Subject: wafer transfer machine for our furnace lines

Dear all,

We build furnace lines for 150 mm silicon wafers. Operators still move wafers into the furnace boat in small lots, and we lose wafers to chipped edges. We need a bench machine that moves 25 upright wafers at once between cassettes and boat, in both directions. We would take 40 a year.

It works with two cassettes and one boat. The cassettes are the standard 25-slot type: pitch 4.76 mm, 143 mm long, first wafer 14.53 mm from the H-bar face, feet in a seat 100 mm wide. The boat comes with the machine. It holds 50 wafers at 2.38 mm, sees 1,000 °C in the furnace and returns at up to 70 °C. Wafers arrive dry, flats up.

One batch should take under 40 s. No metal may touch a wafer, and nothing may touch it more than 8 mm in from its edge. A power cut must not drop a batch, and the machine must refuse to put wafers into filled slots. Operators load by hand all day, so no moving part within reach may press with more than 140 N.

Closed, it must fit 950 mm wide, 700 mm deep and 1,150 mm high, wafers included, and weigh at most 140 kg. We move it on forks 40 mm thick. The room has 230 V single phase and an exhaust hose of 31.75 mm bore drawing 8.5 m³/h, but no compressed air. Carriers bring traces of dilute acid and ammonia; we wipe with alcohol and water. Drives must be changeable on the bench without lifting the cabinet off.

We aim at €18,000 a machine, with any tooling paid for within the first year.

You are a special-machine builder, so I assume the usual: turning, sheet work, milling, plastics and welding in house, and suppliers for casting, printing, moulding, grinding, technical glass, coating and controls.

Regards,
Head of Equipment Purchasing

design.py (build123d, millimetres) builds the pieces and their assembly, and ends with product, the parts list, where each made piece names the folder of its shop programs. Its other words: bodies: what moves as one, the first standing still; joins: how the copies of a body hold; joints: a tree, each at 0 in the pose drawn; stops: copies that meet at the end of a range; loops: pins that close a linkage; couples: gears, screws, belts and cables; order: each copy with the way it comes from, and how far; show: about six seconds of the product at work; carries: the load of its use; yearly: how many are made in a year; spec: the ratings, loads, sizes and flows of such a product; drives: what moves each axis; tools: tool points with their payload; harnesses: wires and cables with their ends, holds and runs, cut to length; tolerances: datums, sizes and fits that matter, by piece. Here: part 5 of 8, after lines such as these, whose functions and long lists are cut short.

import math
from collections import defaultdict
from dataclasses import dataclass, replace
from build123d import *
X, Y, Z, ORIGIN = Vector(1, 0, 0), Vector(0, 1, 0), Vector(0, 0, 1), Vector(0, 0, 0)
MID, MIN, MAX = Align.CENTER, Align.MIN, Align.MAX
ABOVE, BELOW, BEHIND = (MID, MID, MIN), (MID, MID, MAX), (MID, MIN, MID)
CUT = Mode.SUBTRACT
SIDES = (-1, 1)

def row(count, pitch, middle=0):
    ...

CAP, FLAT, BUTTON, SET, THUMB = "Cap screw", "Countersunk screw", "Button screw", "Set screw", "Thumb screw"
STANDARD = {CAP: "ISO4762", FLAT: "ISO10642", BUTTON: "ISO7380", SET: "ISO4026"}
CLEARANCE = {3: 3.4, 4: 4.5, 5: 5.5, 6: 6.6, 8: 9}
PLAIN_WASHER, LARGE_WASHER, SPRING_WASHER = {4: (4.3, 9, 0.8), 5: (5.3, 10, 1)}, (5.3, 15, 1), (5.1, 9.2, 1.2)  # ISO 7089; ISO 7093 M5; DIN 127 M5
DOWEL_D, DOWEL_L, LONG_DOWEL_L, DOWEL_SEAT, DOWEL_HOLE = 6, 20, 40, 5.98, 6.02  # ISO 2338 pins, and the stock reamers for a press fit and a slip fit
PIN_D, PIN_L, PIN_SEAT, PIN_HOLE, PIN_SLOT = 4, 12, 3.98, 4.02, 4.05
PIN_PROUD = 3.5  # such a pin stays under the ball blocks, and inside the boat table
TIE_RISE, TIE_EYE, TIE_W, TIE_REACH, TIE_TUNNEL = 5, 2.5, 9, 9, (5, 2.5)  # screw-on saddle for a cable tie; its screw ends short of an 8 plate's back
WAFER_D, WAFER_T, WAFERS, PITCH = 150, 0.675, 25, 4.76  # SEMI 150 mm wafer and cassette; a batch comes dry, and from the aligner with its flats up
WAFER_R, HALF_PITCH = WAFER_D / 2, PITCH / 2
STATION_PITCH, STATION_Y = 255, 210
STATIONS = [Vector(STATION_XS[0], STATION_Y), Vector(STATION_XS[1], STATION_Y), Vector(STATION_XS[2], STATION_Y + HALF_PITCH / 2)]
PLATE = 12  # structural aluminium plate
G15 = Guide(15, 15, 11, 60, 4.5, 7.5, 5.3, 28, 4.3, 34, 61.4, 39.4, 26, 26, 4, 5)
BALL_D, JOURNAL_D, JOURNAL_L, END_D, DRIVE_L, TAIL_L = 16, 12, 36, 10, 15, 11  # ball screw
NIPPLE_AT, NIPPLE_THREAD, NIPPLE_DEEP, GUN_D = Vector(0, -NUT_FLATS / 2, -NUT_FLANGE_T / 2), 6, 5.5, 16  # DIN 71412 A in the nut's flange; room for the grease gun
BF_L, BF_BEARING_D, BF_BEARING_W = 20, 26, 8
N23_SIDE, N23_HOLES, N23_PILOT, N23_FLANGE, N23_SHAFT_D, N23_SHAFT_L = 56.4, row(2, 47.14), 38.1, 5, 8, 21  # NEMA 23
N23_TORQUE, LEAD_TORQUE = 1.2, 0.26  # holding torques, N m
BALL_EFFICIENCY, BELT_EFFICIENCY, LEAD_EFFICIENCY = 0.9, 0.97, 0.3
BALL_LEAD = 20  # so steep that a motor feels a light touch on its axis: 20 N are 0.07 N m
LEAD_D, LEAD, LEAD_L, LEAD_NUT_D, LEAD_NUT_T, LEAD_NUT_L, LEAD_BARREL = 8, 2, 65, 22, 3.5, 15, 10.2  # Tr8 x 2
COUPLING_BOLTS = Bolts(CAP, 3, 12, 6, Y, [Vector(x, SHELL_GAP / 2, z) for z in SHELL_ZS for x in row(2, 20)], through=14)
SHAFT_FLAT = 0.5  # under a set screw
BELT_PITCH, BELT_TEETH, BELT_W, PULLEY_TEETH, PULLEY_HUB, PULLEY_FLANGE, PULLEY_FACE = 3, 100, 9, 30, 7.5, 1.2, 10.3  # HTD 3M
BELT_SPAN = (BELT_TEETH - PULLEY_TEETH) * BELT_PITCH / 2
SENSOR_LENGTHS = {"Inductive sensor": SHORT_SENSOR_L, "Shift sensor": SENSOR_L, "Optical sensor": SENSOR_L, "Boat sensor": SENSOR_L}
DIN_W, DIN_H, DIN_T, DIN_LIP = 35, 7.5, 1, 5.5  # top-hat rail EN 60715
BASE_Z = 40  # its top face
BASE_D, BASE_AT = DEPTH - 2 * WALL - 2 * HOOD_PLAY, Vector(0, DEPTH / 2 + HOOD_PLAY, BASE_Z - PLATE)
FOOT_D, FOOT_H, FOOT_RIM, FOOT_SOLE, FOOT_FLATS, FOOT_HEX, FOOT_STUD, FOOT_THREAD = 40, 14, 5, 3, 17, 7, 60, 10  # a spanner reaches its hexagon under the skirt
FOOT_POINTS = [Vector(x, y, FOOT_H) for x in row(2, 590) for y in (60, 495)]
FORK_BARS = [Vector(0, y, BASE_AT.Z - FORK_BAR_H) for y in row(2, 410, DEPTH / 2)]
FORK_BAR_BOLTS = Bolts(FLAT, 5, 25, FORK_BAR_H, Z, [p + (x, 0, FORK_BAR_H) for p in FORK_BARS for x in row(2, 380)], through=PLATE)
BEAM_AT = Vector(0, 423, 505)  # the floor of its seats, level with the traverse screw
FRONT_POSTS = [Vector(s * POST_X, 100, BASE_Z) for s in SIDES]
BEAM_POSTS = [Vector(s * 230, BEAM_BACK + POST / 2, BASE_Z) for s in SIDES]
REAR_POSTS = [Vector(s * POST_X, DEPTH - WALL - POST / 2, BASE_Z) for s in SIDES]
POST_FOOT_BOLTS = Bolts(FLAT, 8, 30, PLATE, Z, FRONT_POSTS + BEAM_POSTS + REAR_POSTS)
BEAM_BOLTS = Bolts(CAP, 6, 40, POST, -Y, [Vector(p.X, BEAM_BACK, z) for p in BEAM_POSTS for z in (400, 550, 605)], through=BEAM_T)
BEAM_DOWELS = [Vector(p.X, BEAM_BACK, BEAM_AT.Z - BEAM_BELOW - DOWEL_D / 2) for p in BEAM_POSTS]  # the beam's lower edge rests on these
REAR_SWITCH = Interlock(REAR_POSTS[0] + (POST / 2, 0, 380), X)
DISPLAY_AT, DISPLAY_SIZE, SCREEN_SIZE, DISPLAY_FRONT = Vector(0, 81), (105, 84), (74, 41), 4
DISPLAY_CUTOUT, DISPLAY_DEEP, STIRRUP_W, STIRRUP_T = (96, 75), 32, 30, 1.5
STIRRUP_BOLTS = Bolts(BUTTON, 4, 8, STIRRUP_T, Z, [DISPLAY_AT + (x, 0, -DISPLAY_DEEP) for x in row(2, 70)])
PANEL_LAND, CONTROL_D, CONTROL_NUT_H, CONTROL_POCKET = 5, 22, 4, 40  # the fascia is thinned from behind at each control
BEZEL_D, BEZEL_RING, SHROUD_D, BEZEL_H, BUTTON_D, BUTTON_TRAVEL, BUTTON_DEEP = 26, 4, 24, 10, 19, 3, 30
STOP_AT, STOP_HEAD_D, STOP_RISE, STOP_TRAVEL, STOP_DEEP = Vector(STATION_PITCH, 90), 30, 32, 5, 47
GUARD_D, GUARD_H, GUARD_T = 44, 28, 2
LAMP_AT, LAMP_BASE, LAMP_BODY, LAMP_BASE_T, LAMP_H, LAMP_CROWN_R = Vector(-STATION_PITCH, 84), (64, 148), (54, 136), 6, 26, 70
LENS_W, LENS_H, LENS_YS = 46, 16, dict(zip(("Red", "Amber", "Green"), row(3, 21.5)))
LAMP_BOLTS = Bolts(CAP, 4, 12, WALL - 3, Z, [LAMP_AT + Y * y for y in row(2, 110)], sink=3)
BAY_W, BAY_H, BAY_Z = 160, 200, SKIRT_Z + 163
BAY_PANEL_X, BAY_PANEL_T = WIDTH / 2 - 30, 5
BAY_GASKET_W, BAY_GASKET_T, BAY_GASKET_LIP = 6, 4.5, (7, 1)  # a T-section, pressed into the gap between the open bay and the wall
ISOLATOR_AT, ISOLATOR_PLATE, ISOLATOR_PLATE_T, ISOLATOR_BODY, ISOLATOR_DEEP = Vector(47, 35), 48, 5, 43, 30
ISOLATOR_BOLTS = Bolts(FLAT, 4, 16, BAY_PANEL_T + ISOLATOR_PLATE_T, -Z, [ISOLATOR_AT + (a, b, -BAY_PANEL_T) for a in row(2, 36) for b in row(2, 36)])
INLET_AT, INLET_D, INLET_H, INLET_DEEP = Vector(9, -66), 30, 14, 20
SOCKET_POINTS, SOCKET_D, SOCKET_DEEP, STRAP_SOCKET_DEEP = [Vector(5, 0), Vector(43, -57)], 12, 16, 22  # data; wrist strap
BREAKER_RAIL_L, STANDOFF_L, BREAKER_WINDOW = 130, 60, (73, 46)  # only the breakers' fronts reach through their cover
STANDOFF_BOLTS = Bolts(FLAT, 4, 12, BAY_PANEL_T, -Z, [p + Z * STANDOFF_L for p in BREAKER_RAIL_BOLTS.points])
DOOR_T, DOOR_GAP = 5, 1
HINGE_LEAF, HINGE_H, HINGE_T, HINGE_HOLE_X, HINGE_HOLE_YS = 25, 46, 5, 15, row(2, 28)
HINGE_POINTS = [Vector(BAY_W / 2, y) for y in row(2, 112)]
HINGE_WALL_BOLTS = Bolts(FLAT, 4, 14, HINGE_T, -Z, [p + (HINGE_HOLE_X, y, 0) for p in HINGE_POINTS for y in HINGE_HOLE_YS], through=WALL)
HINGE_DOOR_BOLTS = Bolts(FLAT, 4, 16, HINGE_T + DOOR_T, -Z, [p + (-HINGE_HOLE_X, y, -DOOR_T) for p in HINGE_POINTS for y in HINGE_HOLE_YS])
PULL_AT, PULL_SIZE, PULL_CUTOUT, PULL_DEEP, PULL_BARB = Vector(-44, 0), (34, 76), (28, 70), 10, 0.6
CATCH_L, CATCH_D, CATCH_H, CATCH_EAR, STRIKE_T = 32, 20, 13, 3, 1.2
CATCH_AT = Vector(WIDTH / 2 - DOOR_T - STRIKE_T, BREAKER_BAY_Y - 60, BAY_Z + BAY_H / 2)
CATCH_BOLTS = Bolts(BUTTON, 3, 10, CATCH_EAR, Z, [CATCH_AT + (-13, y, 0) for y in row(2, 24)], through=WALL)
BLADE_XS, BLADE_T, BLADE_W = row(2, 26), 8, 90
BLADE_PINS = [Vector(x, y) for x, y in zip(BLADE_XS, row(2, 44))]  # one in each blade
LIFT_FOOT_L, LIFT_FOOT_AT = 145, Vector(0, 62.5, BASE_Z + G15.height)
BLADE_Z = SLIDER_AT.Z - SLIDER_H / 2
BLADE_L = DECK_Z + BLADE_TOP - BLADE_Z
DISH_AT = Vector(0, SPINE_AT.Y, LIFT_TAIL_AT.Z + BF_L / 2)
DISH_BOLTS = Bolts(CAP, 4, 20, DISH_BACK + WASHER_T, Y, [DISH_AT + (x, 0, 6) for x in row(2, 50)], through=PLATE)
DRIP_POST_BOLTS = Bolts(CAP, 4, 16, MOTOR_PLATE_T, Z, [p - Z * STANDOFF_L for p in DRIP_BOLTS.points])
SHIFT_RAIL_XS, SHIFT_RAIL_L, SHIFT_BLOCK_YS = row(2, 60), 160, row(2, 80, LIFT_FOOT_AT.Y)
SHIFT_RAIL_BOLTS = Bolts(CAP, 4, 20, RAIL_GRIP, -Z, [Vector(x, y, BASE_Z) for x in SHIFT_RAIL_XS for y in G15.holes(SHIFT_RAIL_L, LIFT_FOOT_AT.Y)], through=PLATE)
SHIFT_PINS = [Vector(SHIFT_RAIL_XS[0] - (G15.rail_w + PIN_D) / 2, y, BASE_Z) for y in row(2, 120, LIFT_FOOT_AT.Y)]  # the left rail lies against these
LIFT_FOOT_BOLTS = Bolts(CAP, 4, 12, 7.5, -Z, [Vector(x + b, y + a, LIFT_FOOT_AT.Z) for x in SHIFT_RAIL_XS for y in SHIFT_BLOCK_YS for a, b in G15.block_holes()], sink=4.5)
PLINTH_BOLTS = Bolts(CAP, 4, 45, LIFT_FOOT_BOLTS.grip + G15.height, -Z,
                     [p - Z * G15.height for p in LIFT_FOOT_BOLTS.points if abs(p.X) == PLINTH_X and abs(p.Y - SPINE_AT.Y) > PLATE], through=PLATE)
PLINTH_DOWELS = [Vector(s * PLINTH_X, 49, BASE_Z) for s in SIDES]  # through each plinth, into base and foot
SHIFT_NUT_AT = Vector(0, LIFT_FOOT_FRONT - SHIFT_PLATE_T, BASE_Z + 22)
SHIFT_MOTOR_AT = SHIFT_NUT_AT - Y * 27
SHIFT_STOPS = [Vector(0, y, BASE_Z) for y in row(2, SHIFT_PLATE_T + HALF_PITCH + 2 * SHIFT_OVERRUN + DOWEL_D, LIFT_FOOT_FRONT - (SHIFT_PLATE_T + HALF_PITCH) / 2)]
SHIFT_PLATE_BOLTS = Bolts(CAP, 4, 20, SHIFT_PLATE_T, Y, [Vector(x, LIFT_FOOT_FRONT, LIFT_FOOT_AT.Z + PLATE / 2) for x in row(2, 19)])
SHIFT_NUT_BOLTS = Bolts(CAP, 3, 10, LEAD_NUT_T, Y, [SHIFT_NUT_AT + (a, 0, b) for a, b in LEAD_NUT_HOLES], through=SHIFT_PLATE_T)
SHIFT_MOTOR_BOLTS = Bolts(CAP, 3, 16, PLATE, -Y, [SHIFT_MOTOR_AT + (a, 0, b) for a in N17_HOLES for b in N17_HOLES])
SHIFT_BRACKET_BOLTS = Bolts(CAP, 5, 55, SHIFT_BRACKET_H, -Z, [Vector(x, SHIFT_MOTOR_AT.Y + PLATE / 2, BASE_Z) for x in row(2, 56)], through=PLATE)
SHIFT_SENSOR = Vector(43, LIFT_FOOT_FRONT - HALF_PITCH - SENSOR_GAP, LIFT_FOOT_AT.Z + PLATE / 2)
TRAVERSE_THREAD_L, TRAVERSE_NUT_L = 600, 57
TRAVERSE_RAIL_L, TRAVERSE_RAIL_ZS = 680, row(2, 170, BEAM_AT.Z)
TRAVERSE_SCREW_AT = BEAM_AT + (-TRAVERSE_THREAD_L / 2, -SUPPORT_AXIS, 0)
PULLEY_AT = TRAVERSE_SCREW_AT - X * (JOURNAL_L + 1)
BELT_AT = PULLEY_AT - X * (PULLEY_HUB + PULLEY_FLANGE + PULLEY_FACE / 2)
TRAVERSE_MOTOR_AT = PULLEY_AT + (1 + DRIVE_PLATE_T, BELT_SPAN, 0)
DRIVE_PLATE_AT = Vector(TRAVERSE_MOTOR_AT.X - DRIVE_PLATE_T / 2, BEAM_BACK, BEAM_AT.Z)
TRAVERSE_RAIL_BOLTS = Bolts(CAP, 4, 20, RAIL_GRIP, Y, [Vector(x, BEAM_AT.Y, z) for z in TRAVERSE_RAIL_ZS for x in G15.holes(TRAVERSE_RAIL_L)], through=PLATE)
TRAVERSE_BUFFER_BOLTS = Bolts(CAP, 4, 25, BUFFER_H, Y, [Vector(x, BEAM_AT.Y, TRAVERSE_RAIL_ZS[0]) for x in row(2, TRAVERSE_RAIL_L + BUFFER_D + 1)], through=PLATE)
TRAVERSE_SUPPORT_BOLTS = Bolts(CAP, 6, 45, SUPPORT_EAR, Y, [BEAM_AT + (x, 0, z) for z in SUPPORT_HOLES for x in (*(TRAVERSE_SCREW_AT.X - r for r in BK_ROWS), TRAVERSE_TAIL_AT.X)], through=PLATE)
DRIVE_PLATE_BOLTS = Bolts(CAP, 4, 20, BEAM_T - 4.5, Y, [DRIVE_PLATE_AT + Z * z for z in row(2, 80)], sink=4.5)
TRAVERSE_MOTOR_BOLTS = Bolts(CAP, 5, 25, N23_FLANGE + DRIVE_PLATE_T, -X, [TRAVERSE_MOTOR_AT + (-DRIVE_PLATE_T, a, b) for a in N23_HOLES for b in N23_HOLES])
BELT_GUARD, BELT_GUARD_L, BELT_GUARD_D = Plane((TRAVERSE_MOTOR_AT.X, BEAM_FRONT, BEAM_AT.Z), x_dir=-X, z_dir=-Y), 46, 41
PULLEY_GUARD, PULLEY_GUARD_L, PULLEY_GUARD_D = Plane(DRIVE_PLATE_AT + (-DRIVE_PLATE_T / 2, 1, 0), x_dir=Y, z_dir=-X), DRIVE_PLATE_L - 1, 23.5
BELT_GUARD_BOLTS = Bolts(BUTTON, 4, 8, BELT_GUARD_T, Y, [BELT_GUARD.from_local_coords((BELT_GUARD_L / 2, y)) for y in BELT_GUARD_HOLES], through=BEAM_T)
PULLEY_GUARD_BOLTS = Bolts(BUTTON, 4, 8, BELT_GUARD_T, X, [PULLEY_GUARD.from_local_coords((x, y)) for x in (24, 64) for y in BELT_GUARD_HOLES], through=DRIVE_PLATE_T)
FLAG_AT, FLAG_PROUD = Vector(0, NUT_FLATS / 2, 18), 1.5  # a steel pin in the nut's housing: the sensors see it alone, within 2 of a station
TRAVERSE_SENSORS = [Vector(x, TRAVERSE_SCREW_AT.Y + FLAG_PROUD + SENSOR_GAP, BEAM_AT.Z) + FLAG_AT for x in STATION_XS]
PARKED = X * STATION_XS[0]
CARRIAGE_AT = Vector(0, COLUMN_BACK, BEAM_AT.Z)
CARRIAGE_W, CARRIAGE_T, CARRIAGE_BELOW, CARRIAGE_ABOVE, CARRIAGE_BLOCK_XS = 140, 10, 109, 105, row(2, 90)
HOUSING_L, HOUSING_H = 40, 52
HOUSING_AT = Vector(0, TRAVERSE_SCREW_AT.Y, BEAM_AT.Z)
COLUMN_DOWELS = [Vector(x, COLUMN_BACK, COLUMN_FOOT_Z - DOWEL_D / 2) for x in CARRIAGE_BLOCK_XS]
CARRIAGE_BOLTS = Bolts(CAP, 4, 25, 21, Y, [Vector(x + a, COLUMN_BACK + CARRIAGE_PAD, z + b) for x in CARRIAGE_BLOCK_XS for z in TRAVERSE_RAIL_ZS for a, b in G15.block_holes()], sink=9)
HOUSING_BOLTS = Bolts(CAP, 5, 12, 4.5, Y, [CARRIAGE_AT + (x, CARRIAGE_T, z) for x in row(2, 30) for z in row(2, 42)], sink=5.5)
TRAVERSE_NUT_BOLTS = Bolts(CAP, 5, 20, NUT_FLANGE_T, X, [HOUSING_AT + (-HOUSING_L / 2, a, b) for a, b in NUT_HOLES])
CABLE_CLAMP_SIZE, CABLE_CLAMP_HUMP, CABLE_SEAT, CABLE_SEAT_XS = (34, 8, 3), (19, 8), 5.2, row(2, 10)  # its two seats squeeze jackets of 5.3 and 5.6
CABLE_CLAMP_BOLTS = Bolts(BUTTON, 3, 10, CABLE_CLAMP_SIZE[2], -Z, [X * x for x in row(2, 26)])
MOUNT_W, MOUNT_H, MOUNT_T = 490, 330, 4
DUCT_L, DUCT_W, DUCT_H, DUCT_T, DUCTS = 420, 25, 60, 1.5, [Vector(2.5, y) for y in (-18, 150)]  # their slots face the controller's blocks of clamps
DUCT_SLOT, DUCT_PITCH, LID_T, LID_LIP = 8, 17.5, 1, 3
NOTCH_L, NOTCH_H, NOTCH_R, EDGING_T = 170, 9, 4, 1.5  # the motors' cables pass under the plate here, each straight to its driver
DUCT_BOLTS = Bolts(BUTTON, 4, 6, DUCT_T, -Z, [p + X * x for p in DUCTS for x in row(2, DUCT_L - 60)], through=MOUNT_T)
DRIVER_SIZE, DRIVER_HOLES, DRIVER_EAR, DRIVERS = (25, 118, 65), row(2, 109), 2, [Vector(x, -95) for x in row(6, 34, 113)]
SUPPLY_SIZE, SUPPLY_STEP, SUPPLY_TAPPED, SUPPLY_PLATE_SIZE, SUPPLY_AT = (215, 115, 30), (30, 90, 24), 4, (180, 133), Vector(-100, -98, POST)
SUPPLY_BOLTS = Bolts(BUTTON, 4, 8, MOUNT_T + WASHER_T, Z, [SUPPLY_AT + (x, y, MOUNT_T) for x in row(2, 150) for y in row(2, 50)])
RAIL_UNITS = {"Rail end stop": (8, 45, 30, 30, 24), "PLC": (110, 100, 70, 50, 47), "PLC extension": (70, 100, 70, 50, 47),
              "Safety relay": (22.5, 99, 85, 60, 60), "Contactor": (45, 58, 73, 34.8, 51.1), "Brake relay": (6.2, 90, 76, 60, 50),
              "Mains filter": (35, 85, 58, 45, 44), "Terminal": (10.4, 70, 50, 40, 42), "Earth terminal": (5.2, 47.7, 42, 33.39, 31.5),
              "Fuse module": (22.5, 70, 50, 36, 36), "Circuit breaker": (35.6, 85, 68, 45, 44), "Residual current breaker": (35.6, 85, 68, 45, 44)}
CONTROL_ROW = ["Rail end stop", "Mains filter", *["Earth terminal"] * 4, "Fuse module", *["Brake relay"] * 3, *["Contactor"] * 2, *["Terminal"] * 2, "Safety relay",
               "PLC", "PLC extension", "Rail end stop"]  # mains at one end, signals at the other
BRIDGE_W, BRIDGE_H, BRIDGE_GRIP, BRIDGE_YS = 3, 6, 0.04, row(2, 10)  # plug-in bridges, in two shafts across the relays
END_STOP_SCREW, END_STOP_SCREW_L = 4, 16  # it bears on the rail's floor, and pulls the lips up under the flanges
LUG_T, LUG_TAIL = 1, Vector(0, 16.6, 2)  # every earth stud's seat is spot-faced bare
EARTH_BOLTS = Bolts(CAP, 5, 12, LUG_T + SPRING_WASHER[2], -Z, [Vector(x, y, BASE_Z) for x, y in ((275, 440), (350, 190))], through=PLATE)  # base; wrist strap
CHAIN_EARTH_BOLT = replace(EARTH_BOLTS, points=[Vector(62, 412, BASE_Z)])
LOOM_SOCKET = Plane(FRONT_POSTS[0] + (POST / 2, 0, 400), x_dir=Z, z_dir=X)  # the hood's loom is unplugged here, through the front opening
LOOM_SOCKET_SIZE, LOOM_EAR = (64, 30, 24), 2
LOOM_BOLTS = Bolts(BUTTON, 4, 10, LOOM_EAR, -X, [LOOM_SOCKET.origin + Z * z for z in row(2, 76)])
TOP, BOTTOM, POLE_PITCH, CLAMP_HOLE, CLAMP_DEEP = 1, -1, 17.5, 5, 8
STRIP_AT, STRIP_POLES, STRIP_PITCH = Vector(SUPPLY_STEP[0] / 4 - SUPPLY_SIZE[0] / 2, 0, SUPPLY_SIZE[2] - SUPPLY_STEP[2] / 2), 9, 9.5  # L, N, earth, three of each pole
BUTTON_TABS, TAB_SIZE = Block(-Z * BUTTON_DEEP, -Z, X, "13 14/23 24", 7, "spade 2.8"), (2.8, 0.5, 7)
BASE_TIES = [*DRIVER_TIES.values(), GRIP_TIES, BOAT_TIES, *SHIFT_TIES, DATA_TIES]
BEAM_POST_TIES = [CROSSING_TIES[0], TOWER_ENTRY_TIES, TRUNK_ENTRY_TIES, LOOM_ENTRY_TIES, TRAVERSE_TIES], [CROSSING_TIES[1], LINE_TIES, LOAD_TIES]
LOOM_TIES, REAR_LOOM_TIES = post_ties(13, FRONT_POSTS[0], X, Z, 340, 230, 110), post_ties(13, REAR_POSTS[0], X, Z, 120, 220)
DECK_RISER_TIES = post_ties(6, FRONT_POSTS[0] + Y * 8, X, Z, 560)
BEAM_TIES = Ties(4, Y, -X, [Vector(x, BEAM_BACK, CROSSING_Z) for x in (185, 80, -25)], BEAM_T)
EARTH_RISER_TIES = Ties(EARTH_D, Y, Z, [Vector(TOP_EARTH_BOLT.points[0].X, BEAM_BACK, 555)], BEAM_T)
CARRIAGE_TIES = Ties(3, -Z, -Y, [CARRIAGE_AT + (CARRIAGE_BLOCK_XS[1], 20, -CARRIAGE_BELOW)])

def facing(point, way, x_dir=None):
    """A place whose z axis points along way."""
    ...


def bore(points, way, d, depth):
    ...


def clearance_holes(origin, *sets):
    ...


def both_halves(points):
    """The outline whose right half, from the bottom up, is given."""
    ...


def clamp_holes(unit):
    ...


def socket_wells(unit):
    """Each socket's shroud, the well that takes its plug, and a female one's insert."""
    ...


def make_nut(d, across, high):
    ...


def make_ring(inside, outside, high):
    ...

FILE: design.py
def make_rail_unit(name):
    """Its lips reach down to z = 0, round the rail's flanges."""
    wide, high, deep, nose, shoulder = RAIL_UNITS[name]
    with BuildPart() as unit:
        Box(wide, high, DIN_LIP + shoulder, align=ABOVE)
        Box(wide, nose, DIN_LIP + deep, align=ABOVE)
        Box(wide, DIN_W - 3, DIN_LIP, align=ABOVE, mode=CUT)
        with Locations((0, 0, DIN_LIP)):
            Box(wide, DIN_W + 0.2, DIN_T + (0 if name == "Rail end stop" else 0.2), align=BELOW, mode=CUT)
        if name == "Rail end stop":
            Hole(END_STOP_SCREW / 2)
        else:
            clamp_holes(name)
        if name == "Brake relay":
            with Locations(*[(0, y, DIN_LIP + deep) for y in BRIDGE_YS]):
                Box(BRIDGE_W, BRIDGE_W, BRIDGE_H + 1, align=BELOW, mode=CUT)
        if "breaker" in name:
            with Locations((0, -6, DIN_LIP + deep)):
                Box(wide - 6, 8, 5, align=ABOVE)  # toggle
    return unit.part


def make_relay_bridge():
    pitch, poles = RAIL_UNITS["Brake relay"][0], CONTROL_ROW.count("Brake relay")
    with BuildPart() as bridge:
        Box(poles * pitch - 1, BRIDGE_W + 1, BRIDGE_W, align=ABOVE)
        with GridLocations(pitch, 0, poles, 1):
            Box(BRIDGE_W, BRIDGE_W + BRIDGE_GRIP, BRIDGE_H, align=BELOW)
    return bridge.part


def make_rail_standoff():
    return make_nut(STANDOFF_BOLTS.d, 10, STANDOFF_L)


def make_stepper_driver():
    wide, long, deep = DRIVER_SIZE
    with BuildPart() as driver:
        Box(wide, long, DRIVER_EAR, align=ABOVE)
        Box(wide, long - 20, deep, align=ABOVE)
        socket_wells("Stepper driver")
        bore([Y * y for y in DRIVER_HOLES], Z, CLEARANCE[4], DRIVER_EAR)
    return driver.part


def make_power_supply():
    with BuildPart() as supply:
        Box(*SUPPLY_SIZE, align=ABOVE)
        with Locations((-SUPPLY_SIZE[0] / 2, 0, SUPPLY_SIZE[2])):
            Box(*SUPPLY_STEP, mode=CUT)
        with Locations(*[STRIP_AT + Y * y for y in row(STRIP_POLES + 1, STRIP_PITCH)]):  # barrier strip
            Box(SUPPLY_STEP[0] / 2, 1, 6, align=ABOVE)
        bore([STRIP_AT + Y * y for y in row(STRIP_POLES, STRIP_PITCH)], -Z, 4, CLAMP_DEEP)
        bore([p - SUPPLY_AT - Z * MOUNT_T for p in SUPPLY_BOLTS.points], Z, SUPPLY_BOLTS.d, SUPPLY_TAPPED)
    return supply.part


def make_duct(length, high):
    with BuildPart() as duct:
        Box(length, DUCT_W, high, align=ABOVE)
        with Locations((0, 0, DUCT_T)):
            Box(length, DUCT_W - 2 * DUCT_T, high, align=ABOVE, mode=CUT)
        with Locations(*[(x, 0, 10) for x in row(int(length / DUCT_PITCH) - 1, DUCT_PITCH)]):
            Box(DUCT_SLOT, DUCT_W, high, align=ABOVE, mode=CUT)
        bore([X * x for x in row(2, length - 60)], Z, CLEARANCE[DUCT_BOLTS.d], DUCT_T)
    return duct.part


def make_duct_lid(length, high):
    with BuildPart() as lid:
        with Locations((0, 0, high - LID_LIP)):
            Box(length, DUCT_W + 2 * LID_T, LID_LIP + LID_T, align=ABOVE)
            Box(length, DUCT_W, LID_LIP, align=ABOVE, mode=CUT)
    return lid.part


def make_tie_saddle():
    """About its screw. The bundle runs along x, and the tie passes under the bridge."""
    with BuildPart() as saddle:
        with BuildSketch():
            with Locations((TIE_REACH / 2, 0)):
                SlotCenterToCenter(TIE_REACH, TIE_W)
            Circle(CLEARANCE[4] / 2, mode=CUT)
        extrude(amount=TIE_EYE)
        with Locations((TIE_REACH, 0, 0)):
            Box(TIE_W, TIE_W, TIE_RISE, align=ABOVE)
            with Locations(Z * TIE_EYE / 2):
                Box(TIE_TUNNEL[0], TIE_W, TIE_TUNNEL[1], align=ABOVE, mode=CUT)
    return saddle.part


def make_cable_clamp():
    long, wide, thick = CABLE_CLAMP_SIZE
    with BuildPart() as clamp:
        with BuildSketch():
            SlotOverall(long, wide)
        extrude(amount=thick)
        Box(CABLE_CLAMP_HUMP[0], wide, CABLE_CLAMP_HUMP[1], align=ABOVE)
        with BuildSketch(Plane.XZ):
            with Locations(*[(x, 0) for x in CABLE_SEAT_XS]):
                SlotOverall(2 * CABLE_SEAT, CABLE_SEAT, rotation=90)
        extrude(amount=wide, both=True, mode=CUT)
        clearance_holes(ORIGIN, CABLE_CLAMP_BOLTS)
    return clamp.part

def make_loom_socket():
    with BuildPart() as socket:
        Box(*LOOM_SOCKET_SIZE, align=ABOVE)
        with BuildSketch():
            RectangleRounded(LOOM_SOCKET_SIZE[0] + 24, LOOM_SOCKET_SIZE[1], 4)
        extrude(amount=LOOM_EAR)
        socket_wells("Loom socket")
        clamp_holes("Loom socket")
        bore([LOOM_SOCKET.to_local_coords(p) for p in LOOM_BOLTS.points], Z, CLEARANCE[LOOM_BOLTS.d], LOOM_EAR)
    return socket.part


def make_notch_edging():
    with BuildPart() as edging:
        with Locations((0, 0, -MOUNT_T / 2)):
            Box(NOTCH_L, 2 * EDGING_T, MOUNT_T + 2 * EDGING_T)
            Box(NOTCH_L, EDGING_T, MOUNT_T, align=BEHIND, mode=CUT)
    return edging.part


def make_bay_gasket():
    with BuildPart() as gasket:
        with BuildSketch():
            RectangleRounded(BAY_W + 2 * BAY_GASKET_W, BAY_H + 2 * BAY_GASKET_W, BAY_GASKET_W)
            Rectangle(BAY_W, BAY_H, mode=CUT)
        extrude(amount=BAY_GASKET_T / 2, both=True)
        with BuildSketch():
            Rectangle(BAY_W, BAY_H)
            Rectangle(BAY_W - 2 * BAY_GASKET_LIP[1], BAY_H - 2 * BAY_GASKET_LIP[1], mode=CUT)
        extrude(amount=BAY_GASKET_LIP[0] / 2, both=True)
    return gasket.part


def make_earth_lug():
    with BuildPart() as lug:
        add(make_ring(5.3, 10, LUG_T))
        with Locations((0, 4.6, 0)):
            Box(4, 12, 4, align=(MID, MIN, MIN))
    return lug.part


def make_touch_panel():
    with BuildPart() as panel:
        with BuildSketch():
            RectangleRounded(*DISPLAY_SIZE, 4)
        extrude(amount=DISPLAY_FRONT)
        with BuildSketch():
            RectangleRounded(DISPLAY_CUTOUT[0] - 0.5, DISPLAY_CUTOUT[1] - 0.5, 3)
        extrude(amount=-DISPLAY_DEEP)
        with Locations((0, 0, DISPLAY_FRONT)):
            Box(*SCREEN_SIZE, 1.5, align=BELOW, mode=CUT)
        bore([p - DISPLAY_AT for p in STIRRUP_BOLTS.points], Z, STIRRUP_BOLTS.d, STIRRUP_BOLTS.length)
        socket_wells("Touch panel")
    return panel.part


def make_touch_screen():
    with BuildPart() as screen:
        with Locations((0, 0, DISPLAY_FRONT - 1.5)):
            Box(*SCREEN_SIZE, 1.2, align=ABOVE)
    return screen.part


def make_touch_panel_clamp():
    with BuildPart() as stirrup:
        with Locations((0, 0, -PANEL_LAND)):
            Box(DISPLAY_CUTOUT[0] + 4 + 2 * STIRRUP_T, STIRRUP_W, DISPLAY_DEEP - PANEL_LAND + STIRRUP_T, align=BELOW)
            Box(DISPLAY_CUTOUT[0] + 4, STIRRUP_W, DISPLAY_DEEP - PANEL_LAND, align=BELOW, mode=CUT)
        clearance_holes(DISPLAY_AT, STIRRUP_BOLTS)
    return stirrup.part


def make_control_body(head_d, head_h, barrel_d, deep, well_d, well):
    """A head on the panel, a threaded barrel through it, and a well for the button or the contacts."""
    with BuildPart() as control:
        Cylinder(head_d / 2, head_h, align=ABOVE)
        chamfer(control.edges().sort_by(Axis.Z)[-1], 1)
        Cylinder(barrel_d / 2, deep, align=BELOW)
        bore([Z * head_h], -Z, well_d + 0.1, well)
    return control.part


def button_tabs():
    with Locations(*BUTTON_TABS.pins.values()):
        Box(*TAB_SIZE, align=BELOW)


def make_button_body():
    with BuildPart() as body:
        add(make_control_body(SHROUD_D, BEZEL_H, CONTROL_D, BUTTON_DEEP, BUTTON_D, BEZEL_H + BUTTON_TRAVEL))
        add(make_ring(CONTROL_D, BEZEL_D, BEZEL_RING))
        button_tabs()
    return body.part


def make_button_cap():
    with BuildPart() as cap:
        Cylinder(BUTTON_D / 2, BEZEL_H + 1.5, align=ABOVE)
        fillet(cap.edges().sort_by(Axis.Z)[-1], 1)
    return cap.part


def make_selector_body():
    with BuildPart() as body:
        add(make_control_body(BEZEL_D, BEZEL_RING, CONTROL_D, BUTTON_DEEP, BUTTON_D, 10))
        button_tabs()
    return body.part


def make_selector_knob():
    with BuildPart() as knob:
        Cylinder(BUTTON_D / 2, 13, align=ABOVE)
        Box(5, BUTTON_D + 2, 13, rotation=(0, 0, 45), align=ABOVE, mode=Mode.INTERSECT)
        with Locations((0, 0, -6)):
            Cylinder(BUTTON_D / 2, 11, align=ABOVE)
    return knob.part


def make_stop_body():
    with BuildPart() as body:
        add(make_control_body(29.5, 11, CONTROL_D, STOP_DEEP, 18, 5 + STOP_TRAVEL))
        clamp_holes("Emergency stop body")
    return body.part


def make_stop_head():
    with BuildPart() as head:
        with Locations((0, 0, STOP_RISE - GUARD_T)):
            Cylinder(STOP_HEAD_D / 2, 12, align=BELOW)
            fillet(head.edges().sort_by(Axis.Z)[-1], 4)
            Cylinder(9, STOP_RISE - GUARD_T - 6, align=BELOW)
    return head.part


def make_stop_guard():
    with BuildPart() as guard:
        with BuildSketch(Plane.XZ):
            Polygon((CONTROL_D / 2 + 0.15, 0), (GUARD_D / 2, 0), (GUARD_D / 2 - 2, GUARD_H), (GUARD_D / 2 - 2 - GUARD_T, GUARD_H),
                    (GUARD_D / 2 - GUARD_T, GUARD_T), (CONTROL_D / 2 + 0.15, GUARD_T), align=None)
        revolve(axis=Axis.Z)
        with BuildSketch(Plane.YZ) as gap:  # open at both sides for the fingers
            Polygon(*both_halves([(9, 10), (20, GUARD_H + 1)]), align=None)
            fillet(gap.vertices().group_by(Axis.Y)[0], 6)
        extrude(amount=GUARD_D, both=True, mode=CUT)
    return guard.part


def lamp_outline(size):
    with BuildSketch() as outline:
        SlotOverall(size[1], 1.35 * size[0], rotation=90)
        Rectangle(size[0], size[1] + 2, mode=Mode.INTERSECT)
        fillet([v for v in outline.vertices() if abs(v.X) > 1], 6)
    return outline.sketch


def make_lamp_base():
    outline = lamp_outline(LAMP_BASE)
    with BuildPart() as base:
        extrude(outline, amount=LAMP_BASE_T)
        fillet(base.edges().group_by(Axis.Z)[-1], 3)
        bore([p - LAMP_AT for p in LAMP_BOLTS.points], Z, LAMP_BOLTS.d, LAMP_BASE_T)
        socket_wells("Lamp base")
    return base.part


def make_lamp_lens():
    with BuildPart() as lens:
        with Locations((0, 0, LAMP_H - LAMP_CROWN_R)):
            Cylinder(LAMP_CROWN_R + 0.5, LENS_H, rotation=(90, 0, 0))
        with Locations((0, 0, LAMP_H - 8)):
            Box(LENS_W, LENS_H, 10, align=ABOVE, mode=Mode.INTERSECT)
    return lens.part


def make_lamp_body():
    outline, lens = lamp_outline(LAMP_BODY), make_lamp_lens()
    with BuildPart() as lamp:
        extrude(Pos(0, 0, LAMP_BASE_T) * outline, amount=LAMP_H)
        with Locations((0, 0, LAMP_H - LAMP_CROWN_R)):
            Cylinder(LAMP_CROWN_R, LAMP_BASE[1], rotation=(90, 0, 0), mode=Mode.INTERSECT)
        with Locations(*[(0, y, 0) for y in LENS_YS.values()]):
            add(lens, mode=CUT)
        with BuildSketch(Plane.XY.offset(LAMP_H)):  # buzzer
            for y, long in zip(row(3, 4, -47), (10, 16, 10)):
                with Locations((0, y)):
                    SlotOverall(long, 2)
        extrude(amount=-3, mode=CUT)
    return lamp.part


def make_isolator_body():
    with BuildPart() as body:
        with Locations((0, 0, -BAY_PANEL_T)):
            Box(ISOLATOR_BODY, ISOLATOR_BODY, ISOLATOR_DEEP, align=BELOW)
        bore([p - ISOLATOR_AT for p in ISOLATOR_BOLTS.points], -Z, ISOLATOR_BOLTS.d, 8)
        bore([ORIGIN], -Z, 6.1, 20)
        clamp_holes("Isolator body")
    return body.part


def make_isolator_plate():
    with BuildPart() as plate:
        with BuildSketch():
            RectangleRounded(ISOLATOR_PLATE, ISOLATOR_PLATE, 3)
            Circle(3.05, mode=CUT)
        extrude(amount=ISOLATOR_PLATE_T)
        clearance_holes(ISOLATOR_AT, ISOLATOR_BOLTS)
    return plate.part


def make_isolator_handle():
    with BuildPart() as handle:
        with BuildSketch(Plane.XY.offset(ISOLATOR_PLATE_T + 0.1)):
            RectangleRounded(42, 12, 3)
        extrude(amount=24)
        with Locations((0, 0, ISOLATOR_PLATE_T + 0.1)):
            Cone(20, 17, 8, align=ABOVE)
            Cylinder(3, 24, align=BELOW)
    return handle.part


def make_mains_inlet():
    shell = make_control_body(INLET_D, INLET_H, CONTROL_D, INLET_DEEP, 22, 10)
    with BuildPart() as inlet:
        add(shell)
        with PolarLocations(5.5, 3, 90):
            Cylinder(1.25, INLET_H - 2, align=ABOVE)
        clamp_holes("Mains inlet")
    return inlet.part


def make_panel_socket():
    return make_control_body(16, 2, SOCKET_D, SOCKET_DEEP, 8, 8)


def make_strap_socket():
    return make_control_body(14.5, 2.5, SOCKET_D, STRAP_SOCKET_DEEP, 4, 20)


def hinge_leaf(side, knuckles):
    """The pin lies along y; knuckles are (middle, length)."""
    with BuildPart() as leaf:
        with BuildSketch():
            with Locations((side * (HINGE_LEAF + HINGE_T + 0.2) / 2, 0)):
                RectangleRounded(HINGE_LEAF - HINGE_T - 0.2, HINGE_H, 2)
        extrude(amount=HINGE_T)
        for y, long in knuckles:
            with Locations((0, y, HINGE_T)):
                Cylinder(HINGE_T - 0.2, long, rotation=(90, 0, 0))
            with Locations((side * 4, y, HINGE_T)):
                Box(8, long, HINGE_T - 0.5, align=BELOW)
        screws = HINGE_WALL_BOLTS if side > 0 else HINGE_DOOR_BOLTS
        clearance_holes(HINGE_POINTS[0], screws)
        with Locations((0, 0, HINGE_T)):
            Cylinder(2 if side > 0 else 2.05, HINGE_H, rotation=(90, 0, 0), mode=Mode.ADD if side > 0 else CUT)
    return leaf.part


def make_hinge_wall_leaf():
    return hinge_leaf(1, [(y, 12) for y in row(2, HINGE_H - 12)])


def make_hinge_door_leaf():
    return hinge_leaf(-1, [(0, HINGE_H - 24.2)])


def make_door_pull():
    with BuildPart() as pull:
        with BuildSketch():
            RectangleRounded(*PULL_SIZE, 3)
        extrude(amount=3)
        with BuildSketch():
            RectangleRounded(*PULL_CUTOUT, 3)
        extrude(amount=-PULL_DEEP)
        with BuildSketch(Plane.XZ):  # a barb on each long side catches behind the door
            Polygon(*both_halves([(PULL_CUTOUT[0] / 2, -PULL_DEEP), (PULL_CUTOUT[0] / 2 + PULL_BARB, -DOOR_T)]), align=None)
        extrude(amount=10, both=True)
        with BuildSketch(Plane.XY.offset(3)):
            RectangleRounded(PULL_CUTOUT[0] - 6, PULL_CUTOUT[1] - 6, 3)
        extrude(amount=-11, mode=CUT)
    return pull.part


def make_door_catch():
    with BuildPart() as catch:
        Box(CATCH_D, CATCH_L, CATCH_EAR, align=(MAX, MID, MAX))
        Box(CATCH_D, 16, CATCH_H, align=(MAX, MID, MAX))
        clearance_holes(CATCH_AT, CATCH_BOLTS)
    return catch.part


def make_door_strike():
    with BuildPart() as strike:
        with Locations((0, 0, -2)):
            Box(STRIKE_T, CATCH_L - 2, CATCH_H - 1, align=(MIN, MID, MAX))
    return strike.part


def make_wafer():
    with BuildPart() as wafer:
        Cylinder(WAFER_R, WAFER_T)
    return wafer.part


# ================================================================ where each copy goes, and in what order
places, bodies, fasteners = defaultdict(list), defaultdict(list, frame=[]), {}
joins, joints, stops, loops, couples, drives = [], [], [], [], [], []
HERE, AT_PARK = Location(), Pos(PARKED)
LIFTS = ("left lift", "middle lift", "boat lift")


def place(piece, where, body="frame"):
    """Adds a copy at each place and gives their names."""
    names = []
    for spot in where if isinstance(where, list) else [where]:
        places[piece].append(Pos(spot) if isinstance(spot, Vector) else spot)
        names.append(f"{piece}-{len(places[piece])}")
    bodies[body] += names
    return names


def copies(piece, shape):
    return [where * shape for where in places[piece]]


def face_to_face(pair):
    """The places of two like pieces, the second turned half round."""
    return [Pos(pair[0]), Pos(pair[1]) * Rot(0, 0, 180)]


def put(names, way=None, travel=None):
    return {"put": names} if way is None else {"put": names, "from": list(way), "travel": travel}


def aside(name, steps, way, travel):
    """Built on the bench, then put in as one."""
    return [{"group": name, "steps": steps}, put([f"@{name}"], way, travel)]


def turned(frame, way):
    return (frame * Pos(way)).position - frame.position


def screws(kind, d, length, where, body="frame"):
    name = f"{kind} M{d}x{length}"
    fasteners[name] = {"bought": f"{STANDARD[kind]} M{d}x{length}", "material": "stainless steel 304", "finish": "stainless steel"}
    return place(name, where, body)


def fasten(b, frame=HERE, body="frame"):
    names = screws(b.kind, b.d, b.length, [frame * facing(p - b.way * b.grip, -b.way) for p in b.points], body)
    return put(names, turned(frame, -b.way), b.length + b.sink + 1)


def fasten_on(washer, b, frame=HERE, body="frame"):
    """With a washer under each head."""
    return [put(place(washer, [frame * facing(p - b.way * b.grip, b.way) for p in b.points], body), turned(frame, -b.way), 10), fasten(b, frame, body)]


def nuts_on(b, frame=HERE, body="frame"):
    return [put(place(f"{piece} M{b.d}", [frame * facing(p + b.way * rise, b.way) for p in b.points], body), turned(frame, b.way), b.length - b.grip + 1)
            for piece, rise in (("Washer", 0), ("Lock nut", PLAIN_WASHER[b.d][2]))]


def locked_set_screw(hub, d, length, tip, out, body):
    screw = screws(SET, d, length, facing(tip + out * length, out), body)
    join("glue", screw, hub)  # medium thread lock
    return put(screw, out, length + 3)


def sensors(piece, points, way, ahead, thick, frame=HERE, body="frame"):
    """Sensors that look along way and stand so far ahead of a plate, each between two nuts."""
    out, long = turned(frame, way), SENSOR_LENGTHS[piece]
    return [put(place(piece, [frame * facing(p, way) for p in points], body), -out, long),
            put(place("Sensor nut", [frame * facing(p - way * ahead, way) for p in points], body), out, ahead + 1),
            put(place("Sensor nut", [frame * facing(p - way * (ahead + thick), -way) for p in points], body), -out, long - ahead - thick + 1)]


def join(how, firsts, seconds):
    joins.extend([a, b, how] for a in firsts for b in seconds)


def pressed(names, into, way, travel):
    join("press", names, into)
    return put(names, way, travel)


def pins(points, out, proud, into, frame=HERE, body="frame"):
    """Locating pins, pressed into a face until they stand so far proud of it."""
    return pressed(place("Locating pin", [frame * facing(p + out * proud, -out) for p in points], body), into, turned(frame, out), PIN_L + 5)


def tie_steps(*sets, frame=HERE, body="frame"):
    return [step for ties in sets for step in (
        put(place("Tie saddle", [frame * facing(p, ties.out, ties.along) for p in ties.points], body), turned(frame, ties.out), 10), fasten(ties.bolts, frame, body))]


def clamp_steps(plane, way_in):
    """A clamp on the traverse, closed over the chain's two cables once they are laid."""
    seat = AT_PARK * plane.location
    return [put(place("Cable clamp", seat, "traverse"), plane.z_dir, 10),
            {"put": fasten(CABLE_CLAMP_BOLTS, seat, "traverse")["put"], "path": [list(plane.z_dir * 30), list(way_in)]}]


def earth_steps(b, tail, frame=HERE, body="frame"):
    """A ring terminal, whose tail points this way, on each screw."""
    lugs = place("Earth lug", [frame * facing(p, -b.way, b.way.cross(tail)) for p in b.points], body)
    return [put(lugs, -b.way, 5), *fasten_on("Spring washer", b, frame, body)]


def interlock_steps(piece, lock, socket_way=Z):
    return [put(place(piece, facing(lock.at, lock.out, socket_way)), lock.out, 10), fasten(lock.bolts)]


def joint(name, kind, on, at, axis, span=None, **words):
    joints.append({"name": name, "type": kind, "on": on, "moves": name, "at": list(at), "axis": list(axis), **({"range": span} if span else {}), **words})


def drive(axis, by, torque, lead, efficiency, speed, brake=False):
    """At its rated current a stepper gives a third of its holding torque at full speed, and half of it when it starts."""
    rated, peak = (5 * int(1000 * torque / share * math.tau * efficiency / lead / 5) for share in (3, 2))
    drives.append({"joint": axis, "by": by, "rated": rated, "peak": peak, "speed": speed, "brake": brake})


def ball_screw_set(kind, axis, on, thread, seat, nut_at, carrier):
    """Screw, nut and both supports. carrier: the steps that put the nut's housing on."""
    rotor, way = f"{axis} screw", turned(seat, Z)
    screw, nut = place(f"{kind} ball screw", seat, rotor), place(f"{kind} ball nut", nut_at, axis)
    tail = place("Free support bearing", seat * Pos(0, 0, thread + BF_BEARING_W / 2), rotor)
    join("press", tail, screw)  # a push fit on the h6 journal, held by the circlip
    joint(rotor, "hinge", on, seat.position, way)
    couples.append({"follows": rotor, "drive": axis, "ratio": -360 / BALL_LEAD, "between": screw + nut, "unit": True})
    return screw, [put(screw + nut), put(place("Grease nipple", nut_at * facing(NIPPLE_AT, -Y), axis), -Y, 10), *carrier,
                   put(place("Fixed support", seat, on) + place("Fixed support bearings", seat, rotor), -way, 60),
                   put(place("Free support", seat * Pos(0, 0, thread + BF_BEARING_W / 2), on) + tail, way, 30),
                   put(place("Circlip 10", seat * Pos(0, 0, thread + BF_BEARING_W), rotor), way, 15)]


def lead_screw_set(axis, on, motor_at, nut_at, speed):
    """A stepper whose shaft is the lead screw, and its nut."""
    rotor = f"{axis} screw"
    case, screw, nut = place("Lead screw motor", motor_at, on), place("Lead screw", motor_at, rotor), place("Lead nut", nut_at, axis)
    joint(rotor, "hinge", on, motor_at.position, turned(motor_at, Z))
    couples.append({"follows": rotor, "drive": axis, "ratio": 360 / LEAD, "between": screw + nut, "unit": True})
    drive(axis, case + screw, LEAD_TORQUE, LEAD, LEAD_EFFICIENCY, speed)  # the screw locks itself
    return case + screw, nut


def foot_steps(k, at):
    """The lock nut lies under the base, where a cranked spanner reaches it with the hood on."""
    return aside(f"foot {k}", [put(place("Levelling foot stud", at) + place("Levelling foot base", at)),
                               put(place("Nut M10", facing((at.X, at.Y, BASE_AT.Z), -Z)), Z, FOOT_STUD)], -Z, FOOT_STUD)


def frame_steps():
    return [put(place("Base plate", BASE_AT)), put(place("Fork bar", FORK_BARS), -Z, 20), fasten(FORK_BAR_BOLTS),
            *(step for k, at in enumerate(FOOT_POINTS, 1) for step in foot_steps(k, at)),
            put(place("Front post", face_to_face(FRONT_POSTS)) + place("Beam post", BEAM_POSTS) + place("Rear post", REAR_POSTS), Z, 40),
            fasten(POST_FOOT_BOLTS),
            *(pressed(place("Dowel", facing(p - Y * DOWEL_L / 2, Y)), [f"Beam post-{k}"], -Y, DOWEL_L) for k, p in enumerate(BEAM_DOWELS, 1)),
            pins(SHIFT_PINS, Z, PIN_PROUD, ["Base plate-1"], Pos(STATIONS[2])),
            pressed(place("Dowel", [STATIONS[2] + p - Z * DOWEL_L / 2 for p in SHIFT_STOPS]), ["Base plate-1"], Z, DOWEL_L),
            *earth_steps(EARTH_BOLTS, Y), *earth_steps(CHAIN_EARTH_BOLT, -X),
            put(place("Loom socket", LOOM_SOCKET.location), X, 20), fasten(LOOM_BOLTS),
            *interlock_steps("Interlock switch", REAR_SWITCH, -Z),
            *tie_steps(LOOM_TIES, DECK_RISER_TIES, REAR_LOOM_TIES, *BEAM_POST_TIES[0], *BEAM_POST_TIES[1], *BASE_TIES)]


def traverse_steps():
    on_beam = lambda x, z, along=X: facing((x, BEAM_AT.Y, z), -Y, along)
    housing = place("Nut housing", PARKED + HOUSING_AT, "traverse")
    flag = pins([HOUSING_AT + FLAG_AT], Y, FLAG_PROUD, housing, AT_PARK, "traverse")
    screw, screw_steps = ball_screw_set("Traverse", "traverse", "frame", TRAVERSE_THREAD_L, facing(TRAVERSE_SCREW_AT, X, Z),
                                        facing(PARKED + HOUSING_AT - X * HOUSING_L / 2, X, -Z),
                                        [*aside("nut housing", [put(housing), flag], X, TRAVERSE_THREAD_L), fasten(TRAVERSE_NUT_BOLTS, AT_PARK, "traverse")])
    motor, shaft = place("Traverse motor", facing(TRAVERSE_MOTOR_AT, -X, -Y)), place("Traverse motor shaft", facing(TRAVERSE_MOTOR_AT, -X), "traverse motor")
    wheels = (("Screw pulley", PULLEY_AT, END_D, "traverse screw", -Y), ("Motor pulley", PULLEY_AT + Y * BELT_SPAN, N23_SHAFT_D, "traverse motor", Y))
    pulleys, pulley_steps = [], []
    for piece, at, d, body, flat in wheels:
        pulleys += place(piece, facing(at, -X, flat), body)
        pulley_steps += [put(pulleys[-1:], -X, 16), *(locked_set_screw(pulleys[-1:], 4, 5, at - X * PULLEY_HUB / 2 + out * reach, out, body)
                                                      for out, reach in ((flat, d / 2 - SHAFT_FLAT), (flat.cross(X), d / 2)))]
    belt = place("Traverse belt", facing(BELT_AT, X))
    joint("traverse", "slide", "frame", PARKED + HOUSING_AT, X, [0, 2 * STATION_PITCH])
    joint("traverse motor", "hinge", "frame", TRAVERSE_MOTOR_AT, X)
    couples.append({"follows": "traverse motor", "drive": "traverse screw", "between": pulleys[::-1], "belt": belt[0]})
    drive("traverse", motor + shaft, N23_TORQUE, BALL_LEAD, BALL_EFFICIENCY * BELT_EFFICIENCY, 150)
    return [*aside("traverse beam", [
        put(place("Traverse beam", BEAM_AT)),
        *sensors("Inductive sensor", TRAVERSE_SENSORS, -Y, BEAM_AT.Y - TRAVERSE_SENSORS[0].Y, PLATE),
        put(place("Traverse rail", [on_beam(0, z) for z in TRAVERSE_RAIL_ZS]), -Y, 20), fasten(TRAVERSE_RAIL_BOLTS),
        *(put(place("Traverse block", [on_beam(PARKED.X + x, z, X * x) for z in TRAVERSE_RAIL_ZS], "traverse"), -X, 200) for x in CARRIAGE_BLOCK_XS[::-1]),
        put(place("Buffer", [facing(p, -Y) for p in TRAVERSE_BUFFER_BOLTS.points]), -Y, 30), fasten(TRAVERSE_BUFFER_BOLTS),
        put(place("Traverse motor plate", DRIVE_PLATE_AT), Y, 20), fasten(DRIVE_PLATE_BOLTS),
        *aside("traverse screw set", screw_steps, -Y, 50), fasten(TRAVERSE_SUPPORT_BOLTS),
        put(motor + shaft, X, 30), fasten(TRAVERSE_MOTOR_BOLTS), *nuts_on(TRAVERSE_MOTOR_BOLTS),
        *pulley_steps, {"put": belt, "in_place": "wound"},  # passed through the beam and slipped over both pulleys while the motor is slack
        put(place("Belt guard", BELT_GUARD.location), -Y, 50), fasten(BELT_GUARD_BOLTS),
        put(place("Pulley guard", PULLEY_GUARD.location), Y, PULLEY_GUARD_L + 5), fasten(PULLEY_GUARD_BOLTS), *tie_steps(BEAM_TIES, EARTH_RISER_TIES),
        put(carriage := place("Carriage", PARKED + CARRIAGE_AT, "traverse"), -Y, 40),
        fasten(CARRIAGE_BOLTS, AT_PARK, "traverse"), fasten(HOUSING_BOLTS, AT_PARK, "traverse"),
        *tie_steps(CARRIAGE_TIES, frame=AT_PARK, body="traverse"),
        pressed(place("Dowel", [facing(PARKED + p - Y * DOWEL_L / 2, Y) for p in COLUMN_DOWELS], "traverse"), carriage, -Y, DOWEL_L)], Z, 300), fasten(BEAM_BOLTS)]

def shift_steps():
    station = Pos(STATIONS[2])
    on_base = lambda x, y: station * facing((x, y, BASE_Z), Z, -Y if y < LIFT_FOOT_AT.Y else Y)
    motor, nut = lead_screw_set("boat shift", "frame", station * facing(SHIFT_MOTOR_AT, Y, -Z), station * facing(SHIFT_NUT_AT, -Y), 5)
    joint("boat shift", "slide", "frame", STATIONS[2] + LIFT_FOOT_AT, -Y, [0, HALF_PITCH])
    return [put(place("Shift rail", [on_base(x, LIFT_FOOT_AT.Y) for x in SHIFT_RAIL_XS]), Z, 20), fasten(SHIFT_RAIL_BOLTS, station),
            *(put(place("Shift block", [on_base(x, y) for x in SHIFT_RAIL_XS], "boat shift"), -Y, y + SHIFT_RAIL_L / 2 - LIFT_FOOT_AT.Y + G15.block_l / 2 + 1) for y in SHIFT_BLOCK_YS[::-1]),
            put(place("Lift foot", station * Pos(LIFT_FOOT_AT), "boat shift"), Z, 20), fasten(LIFT_FOOT_BOLTS, station, "boat shift"),
            put(place("Shift nut plate", station * Pos(SHIFT_NUT_AT), "boat shift"), Z, 20), fasten(SHIFT_PLATE_BOLTS, station, "boat shift"),
            put(nut, -Y, 20), fasten(SHIFT_NUT_BOLTS, station, "boat shift"),
            *aside("shift drive", [put(place("Shift bracket", station * Pos(SHIFT_MOTOR_AT))), put(motor, -Y, LEAD_L + 1), fasten(SHIFT_MOTOR_BOLTS, station),
                                   *sensors("Shift sensor", [SHIFT_SENSOR], Y, SHIFT_SENSOR.Y - SHIFT_MOTOR_AT.Y - PLATE, PLATE, station)], -Y, 50),
            fasten(SHIFT_BRACKET_BOLTS, station)]


def plinth_steps(k):
    station, steps = Pos(STATIONS[k]), []
    for n, at in enumerate(PLINTH_DOWELS, 1):
        plinth = place("Lift plinth", station * Pos(at.X, LIFT_FOOT_AT.Y, BASE_Z))
        dowel = place("Long dowel", station * Pos(at + Z * (G15.height - LONG_DOWEL_L) / 2))
        steps += aside(f"{LIFTS[k]} plinth {n}", [put(plinth), pressed(dowel, plinth, Z, LONG_DOWEL_L)], Z, 20)
    return [*steps, put(place("Lift foot", station * Pos(LIFT_FOOT_AT)), Z, 20), fasten(PLINTH_BOLTS, station)]


def blade_steps(n, frame, axis):
    blade = place("Lift blade", frame * Pos(BLADE_XS[n], 0, BLADE_Z) * Rot(0, 0, 180 * n), axis)
    return aside(f"{axis} blade {n + 1}", [put(blade), pins([BLADE_PINS[n] + Z * (BLADE_Z + BLADE_L)], Z, PIN_PROUD, blade, frame, axis)], X * SIDES[n], 15)


def drip_steps(station, on):
    return [put(place("Drip dish", station * Pos(DISH_AT), on), Z, 20), *fasten_on("Small washer", DISH_BOLTS, station, on),
            put(place("Tray standoff", [station * Pos(p) for p in DRIP_POST_BOLTS.points], on), -Y, 40), fasten(DRIP_POST_BOLTS, station, on)]


def shell_steps(piece, z, coupling, shaft, body):
    shell, bolts = place(piece, coupling * Pos(0, 0, z), body), replace(COUPLING_BOLTS, points=[p for p in COUPLING_BOLTS.points if p.Z == z])
    join("clamp", shell, shaft)
    return [put(shell, -Y, 30), fasten(bolts, coupling, body)]
